**Product brief: guarded press cell for pierce nuts**

**Who needs it**
- A sheet-metal supplier sets threaded nuts in battery-pack parts. Today an operator places each nut by hand under an open press. That is slow, and nuts get missed.

**What it does**
- One operator loads a left-hand and a right-hand part. The cell brings each nut place to the tool and presses the nut through the sheet.

**Must fit**
- Part: steel sheet, 190 x 130 x 3 mm, two nuts 70 mm apart, locating holes of 8.2 mm.
- Nut: round M8 pierce nut, body 15 mm across and 4 mm high, pilot 11 mm across and 3 mm long.
- Supply: 400 V three-phase, 16 A; air at 4.9 to 6.9 bar.

**Targets**
- Press force 50 kN at any supply pressure, 75 kN at the highest; stroke 200 mm; approach 200 mm/s.
- Working field 600 x 200 mm, travelled at 250 and 200 mm/s, with 20 kg of work.
- Nut centre within 0.3 mm of its drawn place.
- Force and travel logged for every nut. No stroke without a nut; no nut upside down.
- Loading height 700 to 950 mm.
- Space 3.0 x 1.9 m, 2.7 m high, doors shut.
- Moved by the site's 3.5 t fork truck.

**Safety**
- The front stays open for loading. Reaching in stops all motion in time, to ISO 13855.
- No single control fault causes a stroke.
- The ram stays up if air or power fails.

**Volume, cost and maker**
- 12 cells a year, middle price.
- Built by a small special-machine shop with ordinary machine tools and two fitters. There is no budget for moulds or castings.

# The design

**What the nut asks of the press**

The nut cuts its own hole. Its pilot shears π × 11 × 3 = 104 mm² of sheet; at an assumed 400 N/mm² that is 41 kN. So 50 kN pierces, and the rest up to 75 kN is for swaging sheet into the nut's groove. Force is needed only over the last few millimetres. The other 190 mm of stroke is fast, light travel.

**Main choices**

| Question | Chosen | Weighed against | Why the other loses |
|---|---|---|---|
| Force | Air over oil | Plain air cylinder | 50 kN at 4.9 bar needs a 360 mm bore |
| | | Electric press spindle | Programmable, but likely the dearer at 75 kN; not costed |
| Intensifier | Beside the working cylinder | In line above it | 2,362 + 590 = 2,952 mm, over the 2.7 m limit |
| Frame | C-frame from one plate | Portal | Columns must clear a carriage sweep of at least 1,800 mm; more joints to machine |
| Die | Fixed post on the frame | Die on the table | Four rail blocks of 17.8 kN carry 71 kN at best, less than 75 kN |

**Fast oil, then strong oil**

A 110 mm air piston makes the approach and return. Above it, an 80 mm oil ram draws oil from a spring-loaded reservoir. For the last 10 mm, a 125 mm air piston drives a 25 mm plunger into the oil.

- At 6.9 bar: 8.47 kN of air less 1.24 kN of spring, times (80/25)², gives 74 kN. Approach air adds about 3 kN.
- At 4.9 bar the same sum gives about 51 kN.
- Plunger travel: 10 × (80/25)² = 102 mm, plus 20 mm before it enters its seal, of 126 mm available. At full force, squeezing about 1.1 litres of oil to 147 bar (assumed stiffness 1,500 MPa) takes another 22 mm. That leaves 84 mm, or 8 mm of ram travel; the nut needs about 5 mm.
- At 200 mm/s the ram takes 1 l/s, so the oil ways are 19 to 20 mm: 3.5 m/s at most.
- The oil sleeve is 100 over 80 mm. At 150 bar its hoop stress is 15 × (50² + 40²)/(50² − 40²) = 68 MPa.
- Four M12 screws hold the oil cap: 75 kN / 4 / 84 mm² = 223 MPa each. Their class, preload and fatigue have yet to be worked out.

A vented groove between the ram's oil and air seals keeps air out of the oil.

**A frame that carries the whole force**

The carriage's rear edge lies 292 mm behind the ram, with cables behind it. That sets a reach of 386 mm. The plate is 130 mm thick.

- Column, 434 mm deep: 75 kN × 603 mm gives 11 MPa bending. Its bending opens the tools by about 0.1 mm.
- Root of the upper arm, 157 mm deep: 75 kN × 230 mm gives 32 MPa. Its 12 mm corner radius about doubles that to 64 MPa, against a yield of 295 MPa for S355 this thick.

Foot, anvil, drive seat and nose are milled in one clamping, so the ram stands square to the die.

The die post rises through windows in the table. Its worst place is the ring under the die, 27 to 32 mm across: 75 kN / 232 mm² = 324 MPa. It is therefore 42CrMo4, to be quenched and tempered for a yield of 650 MPa.

**Lowering the part onto the die**

The raised fixture clears the die by 2 mm. Two air cylinders pull it down 30 mm onto set stops, so that the sheet lies on the die and the slides see almost no press force. Fourteen springs push up with 14 × 29 mm × 0.91 N/mm = 370 N, against 343 N for an estimated 15 kg of frame and fixture plus 20 kg of work. The cylinders are double-acting and help.

An open clamp reaches higher than the nose, so the slides run only with all clamps shut.

**One nut at a time, right way up**

A ledge in the chute passes a nut only with its pilot down. An escapement releases one, an air jet drives it between two spring fingers, and a sensor confirms it. The sprung nose lands first, then the punch pushes the nut through it. While it presses, at most 13 mm of punch is bare between retainer and nose, so the 15 mm punch is guided where it is loaded.

A 150 kN load cell and a 250 mm transducer log each nut.

**Drives**

| Axis | Needed | Given |
|---|---|---|
| X, ±300 mm | 85 kg stopped from 250 mm/s in 0.04 s: 530 N | 2.4 N m on a 10 mm lead, less 10% losses: 1,350 N |
| Y, ±100 mm | 50 kg stopped from 200 mm/s in 0.04 s: 250 N | 1.3 N m on the same lead, less 14% losses with the belt: 700 N |
| Lift | About 750 N of springs when down | 1,120 N at 4.9 bar |
| Rod lock | 3.1 kN air, 0.4 kN weight, 0.4 kN oil | 10 kN |

The moving masses are estimates, and the slide forces leave out the turning inertia of screws and rotors; it must be added before the 0.04 s counts. Both slides use size 20 rails, 20 x 10 ball screws and absolute encoders. The X screw lies wholly to the right of the frame.

**How twelve a year are made**

| Pieces | Material | Process and what it asks |
|---|---|---|
| Base | S235 tube and plate | Sawn, laser- or flame-cut, welded; pads faced afterwards |
| C-frame | S355 | Flame-cut, milled, drilled; rod seats reamed |
| Barrels | S235 tube | Honed; lead-ins for seals |
| Oil sleeve | 42CrMo4 | Honed; lead-ins for seals |
| Cylinder caps | C45 | Turned, then milled square |
| Rod, plunger | 42CrMo4 | Turned, ground |
| Punch, die, nose tube | O1 tool steel | Turned, hardened, ground |
| Slide bed and table plates | 6061 aluminium | Laser-cut, routed, tapped in jigs |
| Bearing and nut blocks | 6061 aluminium | Milled; seats bored |
| Guard | 6063 profile, polycarbonate | Sawn and drilled, all but the corner posts tapped; panes routed |
| Cabinet, panels | DC01 sheet | Laser-cut, folded, coated |

Nothing needs a mould or casting pattern. Rails, screws, servos, valves, seals, light curtain and switchgear are bought.

**Cables and hoses**

Cables leave the cabinet along a deck tray, and the air supply comes up through a hole in the deck. Those for the press climb the frame's right side. Carriers lead cables and hoses to ram, X and Y; the slide carriers bend at 63 and 48 mm radius.

**Assembly and service**

1. Weld and face the base; set the C-frame, slide bed and die post.
2. Build up X, Y, lift and fixture.
3. Assemble the drive on a bench, lower it onto the frame, then hang the head below.
4. Add guard, cabinet, roof and covers.

The fixture lifts off after four M8 screws, once the clamps' hoses and sensor leads are unplugged; both dowels are in front, so it fits one way only. Two screws free the punch retainer, and one set screw frees the die. The two panes behind the press unscrew.

**Check against the brief**

| Target | Verdict |
|---|---|
| 50 kN; 75 kN | Probably missed: 51 kN at 4.9 bar and about 77 kN at 6.9 bar leave only 2 to 3% for friction, and seals often take 5% or more. The intensifier needs a wider air piston; its bore and the higher peak load on oil parts, die post and frame have to be worked out, and the force tested |
| Stroke, approach speed | 200 mm met; 200 mm/s set by throttle, to be tested |
| Field, speeds, 20 kg | Met: ±300 and ±100 mm; 3,000 rpm on 10 mm leads gives up to 500 mm/s. Table windows clear the post by 6 mm at the Y ends. Spring margin at 20 kg is only 27 N, but the lift cylinders add 1,230 N at 4.9 bar |
| Nut within 0.3 mm | Not shown: pin play takes 0.15 mm and nose play 0.1 mm, which leaves 0.05 mm for the slides and for pins centred only by their threads. The pins need reamed seats and a closer fit; then the whole chain must be added up and tested |
| Logging, nut checks | Provided; to be tested |
| Part and nut | Met as drawn: two parts of 190 x 130 x 3 mm, nut places 70 mm apart; the nose takes the 15 mm nut |
| Loading height | Met: 828 mm, within 700 to 950 mm |
| Space | Met: 2.69 x 1.65 x 2.43 m, including control box and lamp, inside 3.0 x 1.9 x 2.7 m |
| Fork truck | Mass met: first estimated at 1.77 t, though a tally by groups gives about 2.0 t, against 3.5 t. Forks must spread to about 1.4 m, so the truck needs a wide carriage. To suit the site's truck, each pocket must move inward by 210 mm, up to the middle legs; that makes it about 1.0 m between fork centres, or 1.1 m over forks 125 mm wide, with the truck's carriage width, sideways balance and capacity at this load's centre to be checked |
| Supply | 400 V, 16 A inlet met: about 1.6 kW of 11 kW. Air of 4.9 to 6.9 bar will suit the press only with the wider air piston; lift cylinders, clamps, escapement and air nozzle are listed at 6 bar, so their highest pressure is to be confirmed, and any not rated for 7 bar replaced |
| ISO 13855, ram | To be tested: about 310 mm from the curtain allows 0.155 s; the ram should stop in 0.1 s |
| ISO 13855, table | Missed: the fixture comes within 80 mm of the curtain, under the 100 mm minimum. The curtain must move out together with the button stations, and the gap round it be closed; the distance follows from the longest whole stopping time of table, lift and clamps, and braking the table alone takes 0.04 s. The curtain also doesn't cut the air to lift and clamps, so not all motion stops; it must switch a monitored exhaust valve for them, while their check valves hold them still |
| Single fault | Double monitored valve, two-channel relay, two contactors; to be validated |
| Ram stays up | Grip met by calculation: 10 kN against about 4 kN. The lock sits 145 mm behind the ram's axis, so 4 kN × 145 mm = 580 N m bends the rods; their stress has to be worked out, then tested |
| 12 a year | To be confirmed: drilling jigs but no moulds or castings; the two fitters' hours aren't estimated. The shop must be asked whether its mill takes the 2.3 m base and the 1.49 m C-frame in one clamping |
| Middle price | Not costed; pieces and hours must be priced before release |

Open points and handwork:
- The rod lock can't resist the power stroke; there, safety rests on the double valve letting the air off. Its venting time belongs in the ram's stopping time, and is still to be measured.
- The chute holds about nine nuts above the escapement, so steady production needs an outside feeder. None is in the model; one must be chosen, or the buyer asked for his.
- Several sheet parts are deburred by hand.

Square edges remain on the bridge and ram blocks; they can cut a hand and must be chamfered.

The model that follows doesn't have these changes yet. They all hold up its release for building.

design.py (build123d, millimetres) builds the pieces and their assembly, and ends with product, the parts list, where each made piece names the folder of its shop programs. Part 1 of 7:

FILE: design.py
"""Guarded C-frame press cell: a folded air-over-oil ram sets pierce nuts in sheet parts on an X-Y table."""
import functools
import math
from collections import defaultdict
from contextlib import contextmanager

from build123d import *

# x runs to the right from the ram, y to the rear from the front face, z up from the floor.

UP, DOWN, LEFT, RIGHT, FRONT, BACK = (0, 0, 1), (0, 0, -1), (-1, 0, 0), (1, 0, 0), (0, -1, 0), (0, 1, 0)
PITCH = {3: 0.5, 4: 0.7, 5: 0.8, 6: 1, 8: 1.25, 10: 1.5, 12: 1.75, 16: 2, 20: 2.5}  # ISO 261 coarse
CLEAR = {3: 3.4, 4: 4.5, 5: 5.5, 6: 6.6, 8: 9, 10: 11, 12: 13.5, 16: 17.5, 20: 22}  # ISO 273 medium
SINK = {3: 6.5, 4: 8, 5: 10, 6: 11, 8: 15, 10: 18, 12: 20, 16: 26}  # counterbores for ISO 4762
CLINCH_D, STUD_D, LUG_T, WASHER_T = 5.4, 6, 2, 0.8  # sheet holes for a clinch nut M4 and an earth stud M6; earth lug; washer M4
EDGE_BREAK = 0.3  # of cut edges that a hand meets
G18, G14, G38, G12 = (9.728, 0.907), (13.157, 1.337), (16.662, 1.337), (20.955, 1.814)  # ISO 228 ports: diameter, pitch


def four(a, b, u=0, v=0):
    return [(u + i * a, v + j * b) for i in (-1, 1) for j in (-1, 1)]


def two(a, u=0, v=0):
    return [(u - a, v), (u + a, v)]


def on_circle(d):
    return four(d / math.sqrt(8), d / math.sqrt(8))


def rail_holes(length, pitch):
    count = int((length - 10) // pitch) + 1
    return [pitch * (k - (count - 1) / 2) for k in range(count)]


def clamp_place(x, y, heading):
    return Location((x, y, 0), (0, 0, heading))


# Base
WIDTH, DEPTH, DECK_Z, DECK_T = 2300, 1370, 495, 20
TUBE, TUBE_WALL, TUBE_R = 75, 4, 6
FOOT_Z, FOOT_PLATE, FOOT_T = 48, 80, 20
LEG_Z, LOW_Z, TOP_Z = FOOT_Z + FOOT_T, 105, DECK_Z - DECK_T - TUBE
CORNER_X = (WIDTH - TUBE) / 2
MID_X = CORNER_X / 3
BAY = 2 * MID_X - TUBE
LEG_YS = (TUBE / 2, DEPTH - TUBE / 2)
CROSS_L = DEPTH - 2 * TUBE
POCKET_W, POCKET_H, POCKET_X = 225, 130, 735
GUSSET, GUSSET_T = 45, 8
SOLE_W, SOLE_T, SOLE_RAIL_X = 370, 30, 190
SOLE_Z = LOW_Z + TUBE + SOLE_T
SOLE_NOTCH = (60, 95, 40, 6)  # x, width, length and height of the notch under its front edge
SOLE_WINDOWS, SOLE_WINDOW, SOLE_TOOLING = (680, 960), (220, 160), four(120, 150, 0, 290)  # y, size; tooling holes
PAD_T, BED_PAD, FRAME_PAD = 5, (40, 90), (130, 80)  # pads under slide bed and C-frame, faced in one clamping after welding
BED_X, BED_FRONT, BED_BACK, BED_T = 1105, 45, 900, DECK_T - PAD_T
SEAT_W, SEAT_DEEP = 24, 1  # milled seats of the X rails, which lie against their front shoulders
BED_BEAM_XS, BED_SCREW_YS, BED_WALL, BED_R = (-900, -MID_X, MID_X, 900), (165, 515, 845), 6, 9  # the beams under the slide bed are thick enough to be tapped
WELL_X, WELL_BACK = 190, 1315
DECK_HOLE, DECK_HOLE_D, DECK_EARTH = (1005, 1230), 50, (-320, 1110)
LANES = [(1175 + 10 * k, 524 + 11 * row) for row in range(3) for k in range(10)]  # y, z of the cables that leave the cabinet
RACK_X, RACK_Y, RACK_L, RACK_H = 300, 1220, 1270, 22  # the cable tray under them
RACK_BOLTS = [(x, 68) for x in (-595, 0, 595)]
TRAY_W, TRAY_L, TRAY_T = 320, 395, 2
BIN_W, BIN_L, BIN_H, BIN_Y = 110, 215, 60, 335

# C-frame
RAM_Y, FRAME_T, FRAME_TOP, FRAME_BACK = 340, 130, 1705, 1160
NOSE_Y, NOSE_Z, NOSE_FLAT, CHEEK_Y, CHEEK_Z = 275, 1588, 425, 570, 1548
THROAT_Y, THROAT_TOP, THROAT_R = 726, 1070, 100
ANVIL_Z, ANVIL_UNDER, HEEL_Y = 470, 320, 480  # the lower arm
SIDE_HOLES, SIDE_HOLE_D = [(985, 1565), (800, 1565), (800, 1380), (985, 785)], 50
EYE_YS = (665, 985)
SOLE_BOLT_X, SOLE_BOLT_YS, FRAME_FOOT = 35, (540, 820, 1100), SOLE_Z + PAD_T
SOLE_BOLTS = [(x, y) for x in (-SOLE_BOLT_X, SOLE_BOLT_X) for y in SOLE_BOLT_YS]
DRIVE_BOLTS, PILOT_D = four(31, 31), 50
FRAME_TOOLING = [(800, 1108), (800, 1256)]  # y, z behind the valves

# Working cylinder, stacked up from the frame's top, z from the floor
CAP, BOTTOM_T, TOP_T, BARREL_L, BARREL_D, BORE = 130, 32, 43, 582, 120, 110
SPIGOT, TIE_D, TIES = 16, 18, four(50, 50)
ROD_D, OIL_D, SLEEVE_D, SLEEVE_L, PISTON_T, STROKE = 40, 80, 100, 290, 40, 200
CAP_Z = FRAME_TOP + BOTTOM_T + BARREL_L  # underside of the top cap
PISTON_Z = FRAME_TOP + BOTTOM_T + SPIGOT + STROKE
OIL_STEP, OIL_SPIGOT = 4, 28
OIL_RAM_L = CAP_Z - SPIGOT - OIL_STEP - OIL_SPIGOT - PISTON_Z - PISTON_T
CORD, GROOVE_W, GROOVE_H = 4, 5, 3.3  # O-rings of 4, squeezed by 17%
LEAD_IN, LEAD_IN_L, SLEEVE_RELIEF = 2.4, 3.5, 12  # the bores open by this toward their mouths, at 19 degrees; the sleeve stays so wide past its set screws
RAM_HEAD, RAM_RING, RAM_VENT, RAM_BAND, RAM_CUP = 56, 5, 13, 21, 37  # the oil ram's head, and its grooves from below
RAM_BORE, ROD_BORE = 20, 10  # what leaks past either seal leaves through the hollow ram and rod
ROD_NECK, ROD_LEAD, ROD_STUD, ROD_STUD_L = 7, 3, 30, 36  # the piston's seat goes on into the oil ram, and ends in a lead-in of 18 degrees (ISO 3601-2)

BOOST_Y, BOOST_Z, BOOST_CAP, BOOST_BOTTOM_T, BOOST_TOP_T = 520, 1838, 156, 25, 40
BOOST_L, BOOST_D, BOOST_BORE, BOOST_SPIGOT, BOOST_TIES = 525, 135, 125, 14, four(60, 60)
BOOST_CAP_Z = BOOST_Z + BOOST_BOTTOM_T + BOOST_L
AIR_PISTON_Z, AIR_PISTON_T = BOOST_Z + BOOST_BOTTOM_T + BOOST_SPIGOT, 28
PLUNGER_D, PLUNGER_L, PLUNGER_STROKE, PLUNGER_IDLE = 25, 383, 126, 20  # it runs idle until it is in its seal
RING_Z, RING_T, RING_STROKE = 2145, 35, 110
PARTITION_D, PARTITION_L, PARTITION_SEAT, PARTITION_BOLTS = 90, 86, 2, four(23, 23)
VENT_Z = 2128
BRIDGE_W, BRIDGE_T, BRIDGE_H = 90, BOOST_Y - BOOST_CAP / 2 - RAM_Y - CAP / 2, 109
OIL_LOW, OIL_HIGH, OIL_WAY, OIL_RISE, OIL_RISE_Y = 21, 88, 20, 19, 21  # oil ways: 1 l/s loses 0.4 bar in them, and the reservoir gives 0.57 at least
BLEED_Y, BLEED_HEAD = 25, 3
BRIDGE_LOW, BRIDGE_HIGH = four(26, 10, 0, OIL_LOW), four(26, 10, 0, OIL_HIGH + 1)

# Head, about the ram's axis
CROSS_Z, CROSS_H, CROSS_W, CROSS_FRONT, CROSS_BACK = 1406, 72, 114, -38, 180
COUPLER_T, COUPLER_BOLTS = 24, four(26, 19)
GUIDE_X, GUIDE_D, GUIDE_L, GUIDE_SLEEVE_H = 44, 16, 296, 77
GUIDE_SEAT, LOCK_SEAT_L = 24, 32  # the rods stand so deep in reamed seats
LOCK_Y, LOCK_ROD_D, LOCK_ROD_L, LOCK_H, LOCK_W, LOCK_BARREL = 145, 20, 360, 52, 60, (48, 60)  # rod lock
LOCK_BOLTS = four(34, 18, 0, LOCK_Y)
CELL_H, BLOCK_H, HOLDER_H, RETAINER_H = 30, 89, 80, 47
CELL_SEAT, CELL_SPIGOT, CELL_SINK = 28, 3, 30  # a ring cell, centred by its spigots and clamped by an M16 screw
BLOCK_Z = CROSS_Z - CELL_H - BLOCK_H
HOLDER_Z = BLOCK_Z - HOLDER_H
RETAINER_Z = HOLDER_Z - RETAINER_H
HOLDER_BOLTS, RETAINER_BOLTS = [(x, y) for x in (-17, 17) for y in (-20, 72)], two(19, 0, 20)
TOOL_DOWELS, NOSE_DOWELS = [(19, 2), (-19, 50)], [(0, -19), (0, 19)]  # of 6 and of 4
DOWEL_SLIP = 0.03  # each pair of dowels is pressed into one piece, and slips into holes of the other that are reamed so much over
POST_Y, POST_D, HEAD_T, SPRING_POCKET = 40, 20, 8, 85
NUT_D, NUT_BODY, NUT_PILOT, NOSE_STROKE = 15, 4, 11, 89  # round M8 pierce nut: a body of 4 on a pilot 3 long, with an undercut groove round the pilot
DIE_TOP, DIE_H, DIE_SEAT, DIE_BOLTS, DIE_DOWELS, WORK_T = 798, 18, 25, four(27, 27), two(38), 3
DIE_BORE = NUT_PILOT + 0.2 * WORK_T  # cutting clearance: 10% of the sheet on each side
CLINCH_H, CLINCH_TOP, CLINCH_FOOT = 0.6, 13, 14.2  # the die's ring, which swages the sheet into the nut's groove
RESERVE = 3  # of stroke, once the nut's body lies on the sheet; the press springs by 1 of it
PUNCH_Z = DIE_TOP - CLINCH_H + WORK_T + NUT_BODY + STROKE - RESERVE
PLATE_Z, PLATE_H, HOUSING_H, TRACK_H, TIP_Z = 1047, 24, 55, 7.5, 918
HOUSING_Z = PLATE_Z - HOUSING_H
NOSE_BOLTS, FLANGE_T = four(16, 16), 9
CHUTE_X, CHUTE_TOP, CHUTE_END, CHUTE_W, CHUTE_Z = -135, 1350, -28, 24, HOUSING_Z + 4
CHUTE_RUN, CHUTE_LUG_T, METER_Z = 16, 12, 1205
CHUTE_R = CHUTE_END - CHUTE_RUN - CHUTE_X
CHUTE_LUG_ZS, METER_HOLES = (1022, 1040), [(-102, 1180), (-102, 1252)]
CHANNEL, LEDGE_H, LEDGE_Y = 8, 2.5, NUT_PILOT / 2 + 0.25  # a ledge beside the pilot keeps out a nut that is upside down; on one side only
BLAST_AT = (CHUTE_END - CHUTE_RUN, CHUTE_Z + LEDGE_H / 2)  # x, z of the air jet that drives the nut home
CHUTE_PLATE_SCREWS = [(8, z) for z in (1173, 1187, 1327, 1343)]
CHUTE_SCREWS = [(CHUTE_X + s * 8, z) for s in (-1, 1) for z in (1130, 1335)] + [
    (CHUTE_END - CHUTE_RUN - (CHUTE_R + s * 8) * math.sin(math.radians(30)), CHUTE_Z + CHUTE_R - (CHUTE_R + s * 8) * math.cos(math.radians(30))) for s in (-1, 1)]

# Slides
RAIL_H, RAIL_PITCH, BLOCK_TOP, BLOCK_BOLTS = 17.5, 60, 30, four(18, 16)  # profile rail 20
X_RAIL_L, X_RAIL_YS, X_BLOCK_X, X_TRAVEL = 1840, (RAM_Y - 140, RAM_Y + 140), 560, 300
X_RAIL_Z = DECK_Z - SEAT_DEEP
CARRIAGE_Z, CARRIAGE_T, CARRIAGE_X, CARRIAGE_FRONT, CARRIAGE_BACK = X_RAIL_Z + BLOCK_TOP, 15, 600, 153, 632
CARRIAGE_TOP = CARRIAGE_Z + CARRIAGE_T
LEAD, SCREW_D, JOURNAL, BEARING_D, BEARING_W = 10, 20, 15, 32, 9
NUT_BOLTS, RING_BOLTS = four(20.5, 11.5), four(17, 17)
RING_FLANGE_T, NIP_D, NIP_H = 7, 31, 1  # the bearing retainer's spigot clamps the outer rings, and its flange stands clear of the block
X_SCREW_Y, X_SCREW_H, X_FIXED, X_THREAD, X_NUT, X_MOTOR = 690, 45, 800, 690, 470, 900
NUT_BLOCK_L, FIXED_T, FLOAT_T, SUPPORT_BOLT, BRACKET_BOLT = 50, 23, 20, 29, 46
NUT_BLOCK_X, NUT_BLOCK_FRONT, NUT_FOOT_Y, ARM_Y = X_NUT - NUT_BLOCK_L / 2, 540, 586, 660
X_NUT_BOLTS, ARM_BOLTS = four(14, 12, NUT_BLOCK_X, NUT_FOOT_Y), two(12, NUT_BLOCK_X, ARM_Y)
X_NUT_DOWELS = [(NUT_BLOCK_X, NUT_FOOT_Y + s) for s in (-35, 35)]  # they carry the screw's thrust and its moment
X_CHAIN_X, X_CHAIN_Y, JUNCTION_X = 570, 785, 595
JUNCTION_BOLTS = two(45, JUNCTION_X, X_CHAIN_Y)
JUNCTION_SOCKETS, TABLE_SOCKETS = [(x, z) for z in (26, 56) for x in (-27, -9, 9, 27)], [(x, z) for z in (18, 32, 46) for x in (-13, 0, 13)]  # x, z
X_SWITCHES = two(CARRIAGE_X + X_TRAVEL + 7, 0, 545)  # the carriage reaches them at the ends of its range
RISER_X, RISER_Y, RISER_L, RISER_W, RISER_H = 365, 400, 450, 30, 44
Y_RAIL_L, Y_BLOCK_YS, Y_TRAVEL, RISER_BOLT_YS = 440, (RISER_Y - 78, RISER_Y + 78), 100, (-180, -60, 60, 180)
MODULE_X, MODULE_W, MODULE_H, MODULE_WALL_H, MODULE_FRONT, Y_FIXED, Y_SCREW_H = -521, 124, 64, 45, 210, 595, 33
MODULE_L, Y_THREAD = Y_FIXED - 5 - MODULE_FRONT, Y_FIXED - MODULE_FRONT
MODULE_ENDS, MODULE_BOLTS = four(57.5, 13, 0, 23), four(46, 150)
MODULE_SIDE_HOLES, MODULE_FRONT_HOLES = [(95 * k - 158, z) for k in range(3) for z in (16, 30)], two(37, 0, 12 - Y_SCREW_H)  # spare seats for switches
Y_NUT, BELT_C, PULLEY_TEETH, BELT_PITCH, COVER_BOLTS = 400, 110, 24, 5, [(-146, 0), (42, 0)]
Y_HOME, Y_DOG = (-215, 185), (410, RISER_Y)
Y_SWITCHES = [Y_HOME] + [(Y_DOG[0], Y_DOG[1] + s * (Y_TRAVEL + 16)) for s in (-1, 1)]
STAGE_Z, STAGE_T, STAGE_X, STAGE_Y = CARRIAGE_TOP + RISER_H + BLOCK_TOP, 12, 458, 195
STAGE_TOP = STAGE_Z + STAGE_T
WINDOW_X, WINDOW_Y, SLIDER_BOLTS = 328, 124, four(54, 15)
LINK_SLIDER, LINK_STAGE = [(-500, 20), (-500, 50)], [(-440, 20), (-440, 50)]

# Lift and fixture, about the ram's axis
POSTS, POST_FOOT_H = [(100 * k, y) for y in (-144, 144) for k in range(-3, 4)], 43
LIFT_Z, LIFT_T, LIFT_X, LIFT_Y, LIFT_STROKE = 745, 12, 415, 165, 30
LIFT_TOP = LIFT_Z + LIFT_T
UPRIGHT_Y, UPRIGHT_H, HANGER_H, MINI_H, MINI_Z, MINI_BOLTS = 121, 110, 85, 16, 690, four(12.5, 10)
JACK_X, JACK_H, JACK_BOLTS = 358, 83, four(19, 19)
JACK_STROKE, JACK_PISTON, JACK_SPARE = 35, 50, 2  # the cylinders reach neither of their own ends
LIFT_STOPS = two(406)  # screws in line with the cylinders, set so that the sheet just lies on the die
SPACERS, SPACER_PIN, FIXTURE_Z, FIXTURE_T, FIXTURE_X, FIXTURE_Y = four(150, 144), 12, 800, 10, 272, 171
FIXTURE_TOP = FIXTURE_Z + FIXTURE_T
WORK_Z, WORK_L, WORK_W, WORK_X, WORK_Y = DIE_TOP + LIFT_STROKE, 190, 130, 105, 10
NUT_SPOTS = [(70, 10), (140, 10)]  # on the right-hand part
RESTS, PINS = [(-42, -38), (42, -38), (-150, 55), (150, 55)], two(108, 0, -42) + two(62, 0, 62)
CLAMP_REACH, CLAMP_PIVOT, CLAMP_OPEN, CLAMP_GRIP, CLAMP_SHUT = 62, 70, 60, -1, -2  # the pads grip the work at -1, and the levers can go on past it
PRESSER_PAD, PRESSER_NECK, PRESSER_GAP = 5, 6, 0.6  # a rubber pad, free thread with a lock nut, and the pad's height over the work at 0
CLAMPS = [(-160, -92, 115), (160, -92, 65), (-105, 115, -80), (105, 115, -100), (-62, 118, -65), (62, 118, -115)]  # x, y, heading of the lever
HANDLE_SPAN, HANDLE_H, HANDLE_D = 80, 36, 6
HANDLE_TAP, HANDLE_HOLE, HANDLE_SINK, HANDLE_WEB = 9, 4.8, 4.5, 20  # screws M4; their holes are ISO 273 coarse, as the bent span scatters

# Guard
P, ROOF_Z, SILL_Z, SHELF_Z = 40, 2010, 795, 1075  # profile size and top faces
LIP, SLOT_FLOOR, CORE = 4.5, 12.25, 6.8  # slot 8
GX, G_FRONT, G_BACK = (WIDTH - P) / 2, P / 2, DEPTH - P / 2
LEFT_POST_Y, RIGHT_POST_Y, ROOF_X, SHELF_X, REAR_X = 680, 755, -490, 545, -350
SKIRT_H = SILL_Z - DECK_Z - 2 * P
OPEN_H = ROOF_Z - P - SILL_Z
SHEET, PAN_DEEP, PANE_T, PANE_BITE = 1.5, 32, 5, 8
COVER_OUT, COVER_W, COVER_T, COVER_NOTCH_ZS = 45, 67, 2, (431, 672)
COVER_SCREW_ZS = (65, (ROOF_Z - SILL_Z) / 2, ROOF_Z - SILL_Z - 65)
CURTAIN_L, CURTAIN_W, CURTAIN_D, CURTAIN_IN, CURTAIN_LUG, LIGHT_L = 1200, 30, 35, 10, 540, 545  # the field runs from the sill's top to above the roof rail's underside
COVER_HOLES = [(-16, z) for z in (377, COVER_SCREW_ZS[1], 838)]
REAR_W, REAR_MID, REAR_STILE, REAR_T = 464, 101, 38, 8
REAR_H = ROOF_Z - SILL_Z + P
REAR_PANE_BOLTS = [(x, y) for x in (-213, 213) for y in (-565, 0, 565)]
STATIONS, STATION_Z = ((-238, 68), (312, 112)), 692  # x and width of the button boxes
STATION_CABLE_XS = [x + w / 2 + 14 for x, w in STATIONS]  # their cables pass through the sill, under the curtain

# Cabinet and control box
CAB_X, CAB_W, CAB_Y, CAB_D, CAB_H, CAB_T, CAB_END_T = -738, 732, 1070, 250, 1449, 2, 3
CAB_VENTS = [(310 - 46 * k, z) for k in range(10) for z in (52, 98)]
PANEL_Z, PANEL_TOP, DOOR_GAP, DOOR_LIP = 45, 265, 3, 14  # a fixed rear panel, and the door above it
PANEL_BOLTS = [(x, z) for x in (-351, 351) for z in (PANEL_Z + 25, PANEL_TOP - 25)]
WELD_ON_HINGE_L = 60  # length
WELD_ON_HINGE_D = 12  # barrel diameter
WELD_ON_HINGE_PIN = 7  # pin diameter
WELD_ON_HINGE_LIFT = 22  # height that the door lifts to come off
WELD_ON_HINGE_RING = 1  # thickness of the brass ring between the halves
WELD_ON_HINGE_NIPPLE = 0  # 1 if the upper half has a grease nipple M6, else 0
HINGE_X, HINGE_ZS = 8 - CAB_W / 2, (420, 1300)
CAB_RETURN, CAM_L, DOOR_OPEN = 28, 35, 110
DOOR_LOCK = (CAB_W / 2 - CAB_RETURN - CAM_L + 8, 860)  # the cam laps the shell's return by 8
CAB_FEET = four(300, 80)
GEAR_Z, GEAR_H, GEAR_D, DIN_ZS, DRIVE_XS, DRIVE_Z = 1250, 1200, 20, (-480, 230, 450), (-180, -60), -130
BOX_AT, BOX_TURN, BOX_W, BOX_H, BOX_D = (1183, 27), -55, 350, 390, 170
BOX_Z, BOX_BOLT_DEEPS = 1450, (110, 140)
ARM_ZS = [ROOF_Z - z for z in COVER_NOTCH_ZS]

# Holes in the base and the C-frame, and what the frame carries
TRAY_BOLTS = [(0, BIN_Y - 70), (0, BIN_Y + 70)]
RAIL_BOLTS = {"front": (100, 550, 1000), "side": (150, DEPTH / 2, DEPTH - 150), "rear": (-1000, -480, -260, 420, 700, 920)}
DECK_BOLTS = [(x, G_FRONT) for x in RAIL_BOLTS["front"]] + [(x, y) for x in (-GX, GX) for y in RAIL_BOLTS["side"]] + [(x, G_BACK) for x in RAIL_BOLTS["rear"]]
TRAY_SCREWS, VALVE_SCREWS, SEQUENCE_SCREWS = [(662, 1200), (662, 1570)], two(88, 800, 1108), [(800, 1215), (800, 1297)]  # y, z on the left face
HOSE_WAY, SAFETY_AT, THROTTLE_AT = SIDE_HOLES[2], (960, 1230), (975, 1440)  # y, z; both valves are on the right face
SAFETY_SCREWS, SAFETY_PORTS, THROTTLE_SCREWS = four(50, 40), (-45, -15, 15, 45), [(-22, -12), (22, 12)]
TERMINAL_XS, SEQUENCE_PORT, COLLAR_H = [25 * k - 63 for k in range(6)], 20, 10
SHELF_SCREWS, SCALE_SCREWS = two(18, 615, 1365), [(30, 1170), (30, 1490)]  # on the right face; x, z on the cheek
LOCK_SEAT = 1568  # the mouth of the lock rod's seat, in the slope behind the nose
REGULATOR_BOLTS = two(30, 125, -105)
RISERS, CLEAT_YS, CLEAT_ZS = [(745, 5), (755, 3), (765, 5), (775, 5), (806, 8), (850, 12), (783, 4), (817, 5)], (790, 828), (680, 930)  # y, d of the cables on the right face
CHAIN_X, CHAIN_W, CHAIN_T, CHAIN_Y, CHAIN_R, CHAIN_LOOP_Z, CHAIN_FIXED_Z, CHAIN_END_Z = -94, 48, 18, 598, 31, 1586, 1160, 1478
CHAIN_PITCH, CHAIN_REST_Z, BRACKET_T = 20, CHAIN_LOOP_Z - STROKE // 2, 4

# Inside the drive and the head, where every stud and screw goes in with thread locker
BUSH_D, BUSH_L, PISTON_SEAT, AIR_WAY, AIR_WAY_X = 46, 30, 32, 10, 38
SLEEVE_SEAT, GUIDE_BUSH_D, GUIDE_BUSH_L, BAND_T, BAND_W, SPRING_BOSS = 22, 20, 40, 1.5, 10, 83
SLEEVE_SCREW_WAYS, SLEEVE_SCREW_Z, SLEEVE_GROOVE_D, RAM_PIN_Y = (RIGHT, LEFT), 7, 76, 90
BUSH_PRESS, GUIDE_PRESS = 0.06, 0.04  # between ground faces
ROD_L = PISTON_Z - CROSS_Z - CROSS_H - COUPLER_T
FILL_X, FILL_Z, ELBOW_END = 50, 20, (28, 0, 16)
VENT_WAY = (-math.cos(math.radians(25)), -math.sin(math.radians(25)), 0)
SPRINGS = {"Return spring": (8, 100, 11, 460, RING_Z - AIR_PISTON_Z - AIR_PISTON_T),  # wire, outside, coils, free and fitted length
           "Nose spring": (2, 24, 24, 192, HOLDER_H + SPRING_POCKET - HEAD_T),
           "Lift spring": (1.6, 17, 20, 106, LIFT_Z - STAGE_TOP - POST_FOOT_H)}
MAGNET_AT = (30, 25)  # x, z on the crosshead's back
LOCK_SIDE_BOLTS = four(12, 13, LOCK_Y + 7, 25)
TRACK_W, RELIEF_W, LEAF_T, LEAF_R, LEAF_SCREW_X, DOG_D = 16.3, 21, 0.4, 2, 22.5, 2.5
STOP_X, FINGER_Y = NUT_D / 2 + 0.1, NUT_D / 2 + 0.2
LEAF = [(-9, 8.3), (-3.7, 6.5), (6, FINGER_Y), (-CHUTE_END, FINGER_Y)]  # flare, crest and root: the nut passes the crest, and is held against the stop by 0.6 a side
DIE_POST_H = DIE_TOP - DIE_H - ANVIL_Z

# Holes and places on the slides and the fixture
MINI_RAIL_YS = rail_holes(HANGER_H, 40)
X_BOLTS = [(x, y) for y in X_RAIL_YS for x in rail_holes(X_RAIL_L, RAIL_PITCH)]
X_STOP_X, X_STOP_BOLT = X_RAIL_L / 2 + 8, 14
X_STOP_BOLTS = [(x, y + s) for x in (-X_STOP_X, X_STOP_X) for y in X_RAIL_YS for s in (-X_STOP_BOLT, X_STOP_BOLT)]
FIXED_X, FLOAT_X, BRACKET_X = X_FIXED - 5 + FIXED_T / 2, X_FIXED - X_THREAD - FLOAT_T / 2, X_MOTOR - 10
SUPPORT_BOLTS = [(x, X_SCREW_Y + s * b) for x, b in ((FIXED_X, SUPPORT_BOLT), (FLOAT_X, SUPPORT_BOLT), (BRACKET_X, BRACKET_BOLT)) for s in (-1, 1)]
BED_BOLTS = [(x, y) for x in BED_BEAM_XS for y in BED_SCREW_YS]
X_CHAIN_RUN, X_CHAIN_R, Y_CHAIN_RUN, Y_CHAIN_R, CHAIN_END = 190, 63, 80, 48, 24  # about 8 diameters of their thickest cables
ARM_Z = DECK_Z + 2 * X_CHAIN_R + CHAIN_T
Y_CHAIN_X, Y_CHAIN_Y, TABLE_BRACKET_T, TABLE_VALVES_X = 545, 360, 3, 493
Y_CHAIN_BOLTS, TABLE_BRACKET_Z = two(10, Y_CHAIN_X, Y_CHAIN_Y - 12), CARRIAGE_TOP + 2 * Y_CHAIN_R + CHAIN_T
TABLE_BRACKET_BOLTS, TABLE_VALVE_BOLTS = [(440, -40), (440, 40)], [(0, -48), (0, 48)]
X_CHAIN_BOLTS = [(X_CHAIN_X + 12, X_CHAIN_Y + s) for s in (-10, 10)]
SWITCH_BOLTS, BUFFER_Z = two(12), 23
X_END, Y_END = X_TRAVEL + 6, Y_TRAVEL + 3  # the buffers stand beyond the limit switches
X_BLOCKS = [(x, y) for x in (-X_BLOCK_X, X_BLOCK_X) for y in X_RAIL_YS]
X_BLOCK_BOLTS = [(x + u, y + v) for x, y in X_BLOCKS for u, v in BLOCK_BOLTS]
RISER_BOLTS = [(x, RISER_Y + y) for x in (-RISER_X, RISER_X) for y in RISER_BOLT_YS]
MODULE_Y = MODULE_FRONT + MODULE_L / 2
HOUSING_BOLTS = [(MODULE_X + x, MODULE_Y + y) for x, y in MODULE_BOLTS]
SUPPORT_TOP = 28  # above the screw's axis; these blocks have the bed toward +y
X_MOTOR_BOLTS, Y_MOTOR_BOLTS, X_PILOT, Y_PILOT = on_circle(90), on_circle(70), 70, 50  # servo flanges 80 and 60
NUT_SEAT = 36  # ball nut 20 x 10
STOP_BOLTS, Y_STOP_T, CARRIER_ARM_T = two(8, 0, 24), 12, 6
LID_W, END_BOLTS = 84, [(x, z - Y_SCREW_H) for x, z in MODULE_ENDS]
LID_YS = (MODULE_FRONT - FLOAT_T / 2, Y_FIXED - 5 + 7)
SLIDER_Y = Y_NUT - NUT_BLOCK_L / 2
Y_BLOCKS = [(x, y) for x in (-RISER_X, RISER_X) for y in Y_BLOCK_YS]
Y_BLOCK_BOLTS = [(x + v, y + u) for x, y in Y_BLOCKS for u, v in BLOCK_BOLTS]
UPRIGHT_X, HANGER_X = LIFT_X + MINI_H + 6, LIFT_X - 10
UPRIGHT_BOLTS = [(x, y + s) for x, y in four(UPRIGHT_X, UPRIGHT_Y) for s in (-24, 24)]
HANGER_BOLTS = [(x, y + s) for x, y in four(HANGER_X, UPRIGHT_Y) for s in (-9, 9)]
LIFT_HOLES = [(x, y + s) for x, y in four(378, UPRIGHT_Y) for s in (-16, 16)]
JACK_SCREWS = [(x + u, v) for x in (-JACK_X, JACK_X) for u, v in JACK_BOLTS]
DOGS = [(Y_HOME[0], Y_HOME[1] - RAM_Y - 22), (Y_DOG[0], Y_DOG[1] - RAM_Y)]
SPACER_BOLTS = [(x + math.copysign(SPACER_PIN, x), y) for x, y in SPACERS]
SPACER_DOWELS = [(x - math.copysign(SPACER_PIN, x), y) for x, y in SPACERS[::2]]  # both in front, so that the fixture goes on one way only
CLAMP_FEET = [(-8, -9), (8, 9)]
CLAMP_BOLTS = [tuple((clamp_place(*c) * Location((u, v, 0))).position)[:2] for c in CLAMPS for u, v in CLAMP_FEET]
DIE_HOLES = [(0, 0)] + [(s * x, y) for s in (-1, 1) for x, y in NUT_SPOTS]
END_HOLE_X, END_HOLE_YS, END_HOLE_D = 227, (-54, 40, 122), 48
HANDLE_X, TAIL_HOLE = 262, (365, FIXTURE_Y - 25)
LEFT_HANDLE_Y, RIGHT_HANDLE_Y = sum(END_HOLE_YS[1:]) / 2, -10  # the left one is screwed to the plate's edge from two of the end holes, the right one from below
LEFT_HANDLE_YS, RIGHT_HANDLE_YS = ((y - HANDLE_SPAN / 2, y + HANDLE_SPAN / 2) for y in (LEFT_HANDLE_Y, RIGHT_HANDLE_Y))
REST_H = WORK_Z - FIXTURE_TOP
LEVER_Z = 52  # underside of the lever's tip
HANDLE_R = 12

# Openings of the guard, and the inside of cabinet and control box
INNER_W, INNER_D = WIDTH - 2 * P, DEPTH - 2 * P
START_X = -INNER_W / 2
POST_KEYS = (P / 2, SILL_Z - DECK_Z - P / 2, SHELF_Z - DECK_Z - P / 2)
SHELF_W, SHELF_D = GX - SHELF_X - P, G_BACK - RIGHT_POST_Y - P
SHELF_HOLES = [(45 - SHELF_W / 2, 93 * k - 165) for k in range(4)]
SHELF_STUD = (SHELF_HOLES[0][0], -220)
OPENINGS = {"Left": (LEFT_POST_Y - 1.5 * P, OPEN_H), "Left rear": (G_BACK - LEFT_POST_Y - P, OPEN_H), "Right": (RIGHT_POST_Y - 1.5 * P, OPEN_H), "Skirt": (GX - P, SKIRT_H),
            "Lower bay": (SHELF_W, SHELF_Z - P - SILL_Z), "Upper bay": (SHELF_W, ROOF_Z - P - SHELF_Z)}
REAR_BOLTS = four(160, REAR_H / 2 - P / 2)
TOWER_D = 56
STATION_D, STATION_H, STATION_OUT = 68, 45, 2 * BRACKET_T
CAB_RECESS, CAB_EXIT = (30, 1366, 106, 110), (20, 52, 130, 76)  # y, z, width, height
PANEL_UNITS, UNIT_BOLTS = {"Mains inlet": (-250, 110), "Main isolator": (-250, 205)}, four(30, 30)
PANEL_NUTS = [(x + u, z + v) for x, z in PANEL_UNITS.values() for u, v in UNIT_BOLTS]
PANEL_STUD, DOOR_STUD, FLOOR_STUD = (-130, 110), (-310, 740), (-240, 60)
WALL_TIE, DOOR_TIE, TIE_EYE = (75, 750), (-230, 820), 7  # they hold the door's earth wire
DIN_L, DIN_BOLT_XS = 600, (-285, 0, 285)
GEAR_NUTS = [(x, z) for x in DIN_BOLT_XS for z in DIN_ZS] + [(x, DRIVE_Z + s * 88) for x in DRIVE_XS for s in (-1, 1)]
# reference: (what is bought, rail, x, width, height, depth, poles)
SWITCHGEAR = {"Drive breaker": ("circuit breaker 3-pole 400 V C10", 2, -170, 54, 85, 72, 3),
              "Control breaker": ("circuit breaker 2-pole 230 V C6", 2, -115, 36, 85, 72, 2),
              "Power supply": ("power supply 230 V to 24 V 10 A 240 W", 2, -50, 63, 125, 115, 4),
              "Circuit protector": ("electronic fuse 24 V, four channels of 4 A", 2, 10, 36, 90, 80, 4),
              "First contactor": ("safety contactor 3-pole 400 V 12 A, coil 24 V, K1", 2, 60, 45, 78, 90, 4),
              "Second contactor": ("safety contactor 3-pole 400 V 12 A, coil 24 V, K2", 2, 115, 45, 78, 90, 4),
              "PLC": ("PLC 24 V 12 W with motion bus, 32 inputs and 32 outputs of 0.5 A", 1, -170, 190, 100, 80, 16),
              "Safety relay": ("two-channel safety controller 24 V 4 W with eight safe outputs, for curtain, stop button and two-hand control", 1, -30, 70, 100, 115, 10),
              "Force amplifier": ("load cell and travel amplifier 24 V 3 W, 10 kHz", 1, 45, 45, 100, 110, 6),
              "Power terminals": ("terminal strip 400 V 32 A with earth terminals", 0, -140, 130, 55, 48, 16),
              "Signal terminals": ("terminal strip 24 V 10 A", 0, 130, 220, 55, 48, 24)}
BOX_WINDOWS = [(1, -89, 234, 152), (-58, 98, 190, 128)]  # x, y, width, height
BOX_BUTTONS = [(x, y) for x in (85, 133) for y in (48, 94, 140)]
BOX_SIDE = (-119, 104, 84, 80)  # y, z, height, depth
BOX_LID_BOLTS, BOX_ENTRY = [(x, BOX_D - 11) for x in (-120, 120)], (0, 120)
BOX_SUNK, BOX_BLANK_T, BOX_LID_T, ARM_T, DOUBLER_T = 15, 3, 2, 6, 5
BOX_ARM_BOLTS = [(BOX_Z - z + s, deep) for z in ARM_ZS for s, deep in zip((-18, 18), BOX_BOLT_DEEPS)]
BOX_ACROSS = Vector(math.cos(math.radians(BOX_TURN)), math.sin(math.radians(BOX_TURN)))
BOX_INTO = Vector(-BOX_ACROSS.Y, BOX_ACROSS.X)


# ---------------------------------------------------------------- features that the pieces share
LOW = (Align.CENTER, Align.CENTER, Align.MIN)
CUT = Mode.SUBTRACT
_notes, BLANKS = [], {}


def piece(make):
    """Builds a piece once. It keeps its table of holes and threads, and its shape before the first hole."""
    @functools.cache
    @functools.wraps(make)
    def built(*sizes):
        _notes.append({"holes": [], "threads": [], "blank": None})
        part = make(*sizes)
        notes = _notes.pop()
        part.holes, part.threads = notes["holes"], notes["threads"]
        BLANKS[id(part)] = notes["blank"] or part
        return part
    return built


def flip(way):
    return tuple(-v for v in way)


def ahead(point, way, far):
    return tuple(p + w * far for p, w in zip(point, way))


def on_z(spots, z, dx=0, dy=0):
    return [(x + dx, y + dy, z) for x, y in spots]


def on_y(spots, y, dx=0, dz=0):
    return [(x + dx, y, z + dz) for x, z in spots]


def on_x(spots, x, dy=0, dz=0):
    return [(x, y + dy, z + dz) for y, z in spots]


def spot(at, z=UP, x=None):
    return Plane(origin=at, z_dir=z, x_dir=x or (BACK if abs(z[0]) > 0.99 else (z[1], -z[0], 0) if z[0] else RIGHT)).location


def block(x0, x1, y0, y1, z0, z1, r=0, mode=Mode.ADD):
    """A block between its faces, with upright corners of radius r."""
    with BuildSketch(Plane.XY.offset(z0), mode=Mode.PRIVATE) as plan:
        with Locations(((x0 + x1) / 2, (y0 + y1) / 2)):
            RectangleRounded(x1 - x0, y1 - y0, r) if r else Rectangle(x1 - x0, y1 - y0)
    extrude(plan.sketch, z1 - z0, dir=UP, mode=mode)


def outline(corners):
    """A sketch from corners (u, v) or (u, v, radius)."""
    with BuildSketch(mode=Mode.PRIVATE) as shape:
        area = sum(a[0] * b[1] - a[1] * b[0] for a, b in zip(corners, corners[1:] + corners[:1]))
        Polygon(*[c[:2] for c in (corners if area > 0 else corners[::-1])], align=None)
        for r in sorted({c[2] for c in corners if len(c) > 2}):
            fillet([v for v in shape.vertices() if any(c[2:] == (r,) and math.dist(c[:2], (v.X, v.Y)) < 1e-4 for c in corners)], r)
    return shape.sketch


def window(u, v, w, h, r=3):
    return [(*four(w / 2, h / 2, u, v)[k], r) for k in (0, 1, 3, 2)]


def prism(corners, plane, start, end, mode=Mode.ADD):
    extrude(plane.offset(start) * outline(corners), end - start, dir=plane.z_dir, mode=mode)


def pegs(points, way, d, length, mode=Mode.ADD):
    with Locations(*[spot(p, way) for p in points]):
        Cylinder(d / 2, length, align=LOW, mode=mode)


def hexagon(at, way, flats, length, mode=Mode.ADD):
    with BuildSketch(Plane(spot(at, way)), mode=Mode.PRIVATE) as shape:
        RegularPolygon(flats / 2, 6, major_radius=False)
    extrude(shape.sketch, length, dir=way, mode=mode)


def turned(profile, edge=0.5):
    """Revolves corners (diameter, z) about z, counter-clockwise; square outside corners are chamfered by edge."""
    ring, corners = [Vector(d / 2, z) for d, z in profile], []
    for a, b, c in zip(ring[-1:] + ring, ring, ring[1:] + ring[:1]):
        into, out = (b - a).normalized(), (c - b).normalized()
        broken = edge and b.X > 0 and into.cross(out).Z > 0.999 and min((b - a).length, (c - b).length) > 2 * edge + 0.2
        corners += [b - into * edge, b + out * edge] if broken else [b]
    revolve(Plane.XZ * outline([(c.X, c.Y) for c in corners]), Axis.Z)


def shaft(z, *steps, bore=0, edge=0.5):
    """A stepped round from z upward: (diameter, length) for each step."""
    profile = [(bore, z)]
    for d, length in steps:
        profile += [(d, z), (d, z + length)]
        z += length
    turned(profile + [(bore, z)], edge)


def rim_at(builder, d, z):
    """The round edge of this diameter about the z axis."""
    return [e for e in builder.edges().filter_by(GeomType.CIRCLE) if abs(2 * e.radius - d) < 1e-3 and (e.arc_center - Vector(0, 0, z)).length < 1e-3]


def groove(inner, outer, z, width):
    revolve(Plane.XZ * outline([(inner / 2, z), (outer / 2, z), (outer / 2, z + width), (inner / 2, z + width)]), Axis.Z, mode=CUT)


def stud(d, tip, shoulder, pitch=None, relief=True):
    """An outside thread on the z axis, with its relief at the shoulder."""
    pitch = pitch or PITCH[d]
    width = math.ceil(2 * pitch) * relief
    if relief:
        groove(d - 1.5 * pitch, d, shoulder - width * (tip < shoulder), width)
    _notes[-1]["threads"].append({"male": True, "d": d, "pitch": pitch, "from": [0, 0, tip], "to": [0, 0, shoulder + math.copysign(width, tip - shoulder)]})


def _holes(points, way, steps, **hole):
    notes = _notes[-1]
    notes["blank"] = notes["blank"] or BuildPart._get_context(log=False).part
    notes["holes"] += [dict(hole, at=tuple(p), along=tuple(way)) for p in points]
    for d, depth in steps:
        pegs(points, way, d, depth, CUT)
    if "point" in hole:
        with Locations(*[spot(ahead(p, way, hole["depth"]), way) for p in points]):
            Cone(hole["d"] / 2, 0, hole["d"] / 2 / math.tan(math.radians(hole["point"] / 2)), align=LOW, mode=CUT)


def drilled(points, way, d, depth, through=True):
    _holes(points, way, [(d, depth)], d=d, depth=depth, through=through, **({} if through else {"point": 118}))


def reamed(points, way, d, depth, through=True):
    """An H7 hole."""
    pilot = math.floor((d - 0.2) * (10 if d <= 13 else 2) + 1e-6) / (10 if d <= 13 else 2)
    _holes(points, way, [(d, depth)], d=pilot, depth=depth, through=through, ream=d, **({} if through else {"point": 118}))


def counterbored(points, way, m, depth, sink=None, hole=None):
    sink, hole = sink or m + 0.5, hole or CLEAR[m]
    _holes(points, way, [(hole, depth), (SINK[m], sink)], d=hole, depth=depth, through=True, sink=(SINK[m], sink))


def spotfaced(points, way, d, depth):
    _holes(points, way, [(d, depth)], d=None, depth=depth, through=False, sink=(d, depth))


def tapped(points, way, size, depth, through=False):
    """size: a coarse metric diameter, or (diameter, pitch). A blind thread is drilled three pitches deeper."""
    m, pitch = size if isinstance(size, tuple) else (size, PITCH[size])
    core = round(m - pitch + 0.01, 1) if m - pitch <= 13 else round((m - pitch) * 2) / 2
    deep = depth + (0 if through else math.ceil(3 * pitch))
    _holes(points, way, [(m, depth)] + [(core, deep)] * (not through), d=core, depth=deep, through=through, tap=m, pitch=pitch, tap_depth=depth)
    _notes[-1]["threads"] += [{"male": False, "d": m, "pitch": pitch, "from": list(p), "to": list(ahead(p, way, depth))} for p in points]


def cone_height(wide, narrow):
    """Of the floor that a drill's point leaves between two diameters."""
    return (wide - narrow) / 2 / math.tan(math.radians(59))


def tommy_hole(d, z, hole):
    """Across a round of diameter d: it is tightened by a bar through this."""
    drilled([(0, d / 2, z)], FRONT, hole, d)


def folded(skin, t, plane, start, end, r=None):
    """Sheet of thickness t on the left of the line skin, bent with an inner radius of r, or of t."""
    points, r = [Vector(*p) for p in skin], r or t
    ways = [(b - a).normalized() for a, b in zip(points, points[1:])]
    lefts = [Vector(-w.Y, w.X) for w in ways]
    near, far = [tuple(skin[0])], [tuple(points[0] + lefts[0] * t)[:2]]
    for k, p in enumerate(points[1:-1]):
        to_left = ways[k].cross(ways[k + 1]).Z > 0
        q = p + (lefts[k] + lefts[k + 1]) * (t / (1 + lefts[k].dot(lefts[k + 1])))
        near.append((p.X, p.Y, r + t if to_left else r))
        far.append((q.X, q.Y, r if to_left else r + t))
    prism(near + [tuple(skin[-1]), tuple(points[-1] + lefts[-1] * t)[:2]] + far[::-1], plane, start, end)


def pan(w, h, deep, t=SHEET):
    """A face of w x h on z = 0 with four flanges folded up."""
    gap = 2 * t + 0.5  # open corners
    folded([(-h / 2, deep), (-h / 2, 0), (h / 2, 0), (h / 2, deep)], t, Plane.YZ, gap - w / 2, w / 2 - gap)
    folded([(-w / 2, deep), (-w / 2, 0), (w / 2, 0), (w / 2, deep)], t, Plane.XZ, gap - h / 2, h / 2 - gap)


def deburred(builder, t):
    """Breaks the cut edges of sheet or tube with a wall of t. Holes for screws, studs and clinch nuts stay square."""
    notes = _notes[-1]
    notes["blank"] = notes["blank"] or builder.part
    cuts = [f for f in builder.faces() if 2 * f.area < 1.01 * t * sum(e.length for e in f.edges())]
    rims = {e for f in cuts for e in f.edges()}
    chamfer([e for f in builder.faces() if f not in cuts for w in f.wires() if w.length > 30 for e in w.edges() if e in rims], EDGE_BREAK)


def box_tube(w, h, length, wall=TUBE_WALL, r=TUBE_R):
    block(-w / 2, w / 2, -h / 2, h / 2, 0, length, r)
    block(wall - w / 2, w / 2 - wall, wall - h / 2, h / 2 - wall, 0, length, r - wall, CUT)


# ---------------------------------------------------------------- standard parts
CAP_HEAD = {3: (5.5, 2.5), 4: (7, 3), 5: (8.5, 4), 6: (10, 5), 8: (13, 6), 10: (16, 8), 12: (18, 10), 16: (24, 14), 20: (30, 17)}  # head, key
BUTTON_HEAD = {3: (5.7, 1.65, 2), 4: (7.6, 2.2, 2.5), 5: (9.5, 2.75, 3), 6: (10.5, 3.3, 4), 8: (14, 4.4, 5)}  # head, height, key


@piece
def make_cap_screw(m, length):
    head, key = CAP_HEAD[m]
    with BuildPart() as screw:
        turned([(0, -length), (m, -length), (m, 0), (head, 0), (head, 0.9 * m), (head - 0.2 * m, m), (0, m)], 0)
        hexagon((0, 0, m), DOWN, key, 0.55 * m, CUT)
    return screw.part


@piece
def make_button_screw(m, length):
    head, high, key = BUTTON_HEAD[m]
    with BuildPart() as screw:
        turned([(0, -length), (m, -length), (m, 0), (head, 0), (head, 0.15 * high), (0.85 * head, 0.55 * high), (1.25 * key, high), (0, high)], 0)
        hexagon((0, 0, high), DOWN, key, 0.6 * high, CUT)
    return screw.part


@piece
def make_set_screw(m, length):
    with BuildPart() as screw:
        shaft(-length, (m, length), edge=0.3)
        hexagon((0, 0, 0), DOWN, m / 2, m / 2, CUT)
    return screw.part


@piece
def make_dog_screw():
    with BuildPart() as screw:  # ISO 4028 M4; the shoulder behind its dog lies on z = 0
        shaft(-2, (DOG_D, 2), (4, 14), edge=0.3)
        hexagon((0, 0, 14), DOWN, 2, 2, CUT)
        stud(4, 0, 14, relief=False)
    return screw.part


@piece
def make_dowel(d, length):
    with BuildPart() as pin:
        shaft(0, (d, length), edge=0.8)
    return pin.part


@piece
def make_o_ring(bore, cord):
    with BuildPart() as ring:
        Torus((bore + cord) / 2, cord / 2)
    return ring.part


@piece
def make_ring(bore, outer, width):
    with BuildPart() as ring:
        shaft(0, (outer, width), bore=bore, edge=0)
    return ring.part


@piece
def make_u_cup(bore, outer, high):
    w, lip = outer - bore, 0.9
    with BuildPart() as seal:  # the lips look up
        turned([(bore + 0.1 * w, 0), (outer - 0.1 * w, 0), (outer + lip, 0.8 * high), (outer - 0.1 * w, high), (outer - 0.3 * w, high), (bore + 0.5 * w, 0.55 * high),
                (bore + 0.3 * w, high), (bore + 0.1 * w, high), (bore - lip, 0.8 * high)], 0)
    return seal.part

@piece
def make_hammer_nut():
    with BuildPart() as nut:  # for slot 8; the slot runs along x
        prism([(-9.5, 0), (-9.5, -2.5), (-7, -5), (7, -5), (9.5, -2.5), (9.5, 0)], Plane.YZ, -3.9, 3.9)
        prism([(-3.9, -9.5, 3.5), (3.9, -9.5), (3.9, 9.5, 3.5), (-3.9, 9.5)], Plane.XY, -5, 0, Mode.INTERSECT)
        prism([(-3.9, -3.9, 3.5), (3.9, -3.9), (3.9, 3.9, 3.5), (-3.9, 3.9)], Plane.XY, 0, 2.2)
        tapped([(0, 0, 2.2)], DOWN, 6, 7.2, True)
    return nut.part


@piece
def make_clinch_nut():
    with BuildPart() as nut:
        shaft(-0.9, (CLINCH_D, 0.9), (7.9, 2), bore=4, edge=0)
    return nut.part


@piece
def make_earth_stud():
    with BuildPart() as earth:  # flush with the sheet's far face on z = 0
        turned([(0, 0), (STUD_D, 0), (STUD_D, 15.4), (STUD_D - 1.2, 16), (0, 16)], 0)
    return earth.part


@piece
def make_earth_lug():
    with BuildPart() as lug:
        pegs([(0, 0, 0)], UP, 12, LUG_T)
        block(0, 10, -2.5, 2.5, 0, LUG_T)
        pegs([(9, 0, 3.2)], RIGHT, 6, 12)
        drilled([(0, 0, LUG_T)], DOWN, 6.4, LUG_T)
    return lug.part


@piece
def make_nut(m, flats, high):
    with BuildPart() as nut:
        hexagon((0, 0, 0), UP, flats, high)
        drilled([(0, 0, high)], DOWN, m, high)
    return nut.part


@piece
def make_round_grommet(hole, bore, wall=SHEET):
    with BuildPart() as grommet:
        shaft(-2, (hole + 3, 2), (hole, wall), (hole + 3, 2), bore=bore)
    return grommet.part


@piece
def make_plug_grommet(hole):
    with BuildPart() as grommet:  # pushed into a thick wall, its rim on z = 0
        shaft(-12, (hole + 0.4, 12), (hole + 6, 2), bore=hole - 6)
    return grommet.part


@piece
def make_tie_base():
    with BuildPart() as base:  # with its tie; the wire runs along y
        block(-10, 10, -10, 10, 0, 3.5, 2)
        prism([(-3.5, 3.5), (3.5, 3.5), (3.5, TIE_EYE + 3.5, 3), (-3.5, TIE_EYE + 3.5, 3)], Plane.XZ, -1.5, 1.5)
        pegs([(0, -2, TIE_EYE)], BACK, 4, 4, CUT)
    return base.part


@piece
def make_fitting(port, tube):
    d, pitch = port
    with BuildPart() as fitting:  # straight push-in fitting, its thread below z = 0
        shaft(-7, (d, 7), (tube + 6, 16), (tube + 3, 3), edge=0.3)
        hexagon((0, 0, 0), UP, max(tube + 7, round(d) + 3), 6)
        pegs([(0, 0, -7)], UP, tube - 3, 26, CUT)
        pegs([(0, 0, 5)], UP, tube, 14, CUT)
        stud(d, -7, 0, pitch, False)
    return fitting.part


@piece
def make_elbow():
    d, pitch = G38
    with BuildPart() as elbow:  # swivel push-in elbow; the tube leaves along x
        shaft(-7, (d, 7), (19, 26), edge=0.3)
        hexagon((0, 0, 0), UP, 20, 6)
        pegs([(0, 0, ELBOW_END[2])], RIGHT, 18, ELBOW_END[0])
        pegs([(0, 0, -7)], UP, 10, 28, CUT)
        pegs([ELBOW_END], LEFT, 9, ELBOW_END[0], CUT)
        pegs([ELBOW_END], LEFT, 12, 14, CUT)
        stud(d, -7, 0, pitch, False)
    return elbow.part


@piece
def make_plug(port, head):
    d, pitch = port
    with BuildPart() as plug:  # with its bonded ring
        shaft(-9, (d, 9), (head, 3), edge=0.3)
        hexagon((0, 0, 3), DOWN, round(d / 2), 7, CUT)
        stud(d, -9, 0, pitch, False)
    return plug.part


@piece
def make_bleed_valve():
    with BuildPart() as valve:  # with its bonded ring; the head's top on z = 0
        shaft(-BLEED_HEAD - 7, (G18[0], 7), (14, BLEED_HEAD), edge=0.3)
        hexagon((0, 0, 0), DOWN, 4, 4, CUT)
        stud(G18[0], -BLEED_HEAD - 7, -BLEED_HEAD, G18[1], False)
    return valve.part


@piece
def make_circlip():
    with BuildPart() as clip:  # DIN 471 15 x 1 in its groove of 14.3
        pegs([(0, 0.4, 0)], UP, 17.8, 1)
        block(-5, 5, -10.5, -5, 0, 1, 1)
        pegs([(0, 0, 0)], UP, 14.3, 1, CUT)
        block(-1.6, 1.6, -12, 0, 0, 1, mode=CUT)
        pegs([(-3.3, -8.6, 0), (3.3, -8.6, 0)], UP, 1.7, 1, CUT)
    return clip.part


# ---------------------------------------------------------------- base
@piece
def make_corner_leg():
    with BuildPart() as leg:
        box_tube(TUBE, TUBE, TOP_Z + TUBE - LEG_Z)
    return leg.part


@piece
def make_middle_leg():
    with BuildPart() as leg:
        box_tube(TUBE, TUBE, TOP_Z - LEG_Z)
    return leg.part


@piece
def make_long_beam():
    with BuildPart() as beam:
        box_tube(TUBE, TUBE, WIDTH - 2 * TUBE)
    return beam.part


@piece
def make_bay_beam():
    with BuildPart() as beam:
        box_tube(TUBE, TUBE, BAY)
    return beam.part


@piece
def make_cross_beam():
    with BuildPart() as beam:
        box_tube(TUBE, TUBE, CROSS_L)
    return beam.part


@piece
def make_bed_beam():
    with BuildPart() as beam:
        box_tube(TUBE, TUBE, CROSS_L, BED_WALL, BED_R)
        tapped([(0, -TUBE / 2, y - TUBE) for y in BED_SCREW_YS], BACK, 6, BED_WALL, True)
    return beam.part


@piece
def make_bed_pad():
    w, length = BED_PAD
    with BuildPart() as pad:
        block(-w / 2, w / 2, -length / 2, length / 2, 0, PAD_T, 3)
        tapped([(0, 0, PAD_T)], DOWN, 6, PAD_T, True)
    return pad.part


@piece
def make_frame_pad():
    w, length = FRAME_PAD
    with BuildPart() as pad:
        block(-w / 2, w / 2, -length / 2, length / 2, 0, PAD_T, 3)
        pegs(on_z(two(SOLE_BOLT_X), 0), UP, CLEAR[20], PAD_T, CUT)
    return pad.part


@piece
def make_fork_pocket():
    with BuildPart() as pocket:
        box_tube(POCKET_W, POCKET_H, DEPTH)
        deburred(pocket, TUBE_WALL)
    return pocket.part


@piece
def make_foot_plate():
    half = FOOT_PLATE / 2
    with BuildPart() as plate:
        block(-half, half, -half, half, 0, FOOT_T, 5)
        tapped([(0, 0, FOOT_T)], DOWN, 20, FOOT_T, True)
    return plate.part


@piece
def make_gusset():
    with BuildPart() as gusset:
        prism([(6, 0), (GUSSET, 0), (GUSSET, 3), (3, GUSSET), (0, GUSSET), (0, 6)], Plane.XY, 0, GUSSET_T)
    return gusset.part


@piece
def make_sole_plate():
    with BuildPart() as plate:
        block(-SOLE_W / 2, SOLE_W / 2, TUBE, FRAME_BACK + 20, 0, SOLE_T, 4)
        for y in SOLE_WINDOWS:
            prism(window(0, y, *SOLE_WINDOW, 20), Plane.XY, 0, SOLE_T, CUT)
        x, w, length, high = SOLE_NOTCH
        prism(window(x, TUBE, w, 2 * length, 8), Plane.XY, 0, high, CUT)
        drilled(on_z(SOLE_TOOLING, SOLE_T), DOWN, 8, SOLE_T)
        drilled(on_z(SOLE_BOLTS, SOLE_T), DOWN, CLEAR[20], SOLE_T)
        tapped(on_z(TRAY_BOLTS, SOLE_T), DOWN, 5, 12)
    return plate.part


@piece
def make_deck():
    with BuildPart() as deck:
        block(-WIDTH / 2, WIDTH / 2, 0, DEPTH, 0, DECK_T, 4)
        prism([(-BED_X, BED_FRONT, 6), (BED_X, BED_FRONT, 6), (BED_X, BED_BACK, 6), (WELL_X, BED_BACK, 6), (WELL_X, WELL_BACK, 6), (-WELL_X, WELL_BACK, 6),
               (-WELL_X, BED_BACK, 6), (-BED_X, BED_BACK, 6)], Plane.XY, 0, DECK_T, CUT)
        pegs(on_z([DECK_HOLE], 0), UP, DECK_HOLE_D, DECK_T, CUT)
        tapped(on_z([DECK_EARTH], DECK_T) + on_z(RACK_BOLTS, DECK_T, RACK_X, RACK_Y), DOWN, 6, DECK_T, True)
        tapped(on_z(DECK_BOLTS, DECK_T) + on_z(CAB_FEET, DECK_T, CAB_X, CAB_Y + CAB_D / 2), DOWN, 8, DECK_T, True)
    return deck.part


@piece
def make_foot():
    with BuildPart() as foot:
        turned([(0, 0), (80, 0), (80, 12), (74, 17), (50, 27), (40, 30), (0, 30)], 1)
        pegs([(0, 0, 30)], DOWN, 20, 20, CUT)
    return foot.part


@piece
def make_foot_stem():
    with BuildPart() as stem:
        shaft(10, (20, 90), edge=1)
        hexagon((0, 0, 30), UP, 22, 6)
        stud(20, 100, 36, relief=False)
    return stem.part


@piece
def make_cable_tray():
    with BuildPart() as tray:
        folded([(-55, 0), (-55, RACK_H - 1), (55, RACK_H - 1), (55, 0), (78, 0)], 1, Plane.YZ, -RACK_L / 2, RACK_L / 2)
        pegs([(150 * k, y, RACK_H) for k in range(-4, 5) for y in (-46, 46)], DOWN, 8, 1, CUT)
        drilled(on_z(RACK_BOLTS, 1), DOWN, CLEAR[6], 1)
    return tray.part


@piece
def make_drip_tray():
    with BuildPart() as tray:
        block(-TRAY_W / 2, TRAY_W / 2, TUBE + 3, TUBE + 3 + TRAY_L, 0, TRAY_T, 3)
        pegs(on_z(TRAY_BOLTS, 0), UP, CLEAR[5], TRAY_T, CUT)
        deburred(tray, TRAY_T)
    return tray.part


@piece
def make_bin_holder():
    with BuildPart() as holder:
        pan(BIN_W + 14, BIN_L + 14, 16)
        pegs(on_z(TRAY_BOLTS, 0, 0, -BIN_Y), UP, CLEAR[5], SHEET, CUT)
    return holder.part


@piece
def make_slug_bin():
    with BuildPart() as slug_bin:
        pan(BIN_W, BIN_L, BIN_H)
        pegs(on_z(TRAY_BOLTS, 0, 0, -BIN_Y), UP, 10.5, SHEET, CUT)  # it is located by the holder's screw heads
    return slug_bin.part
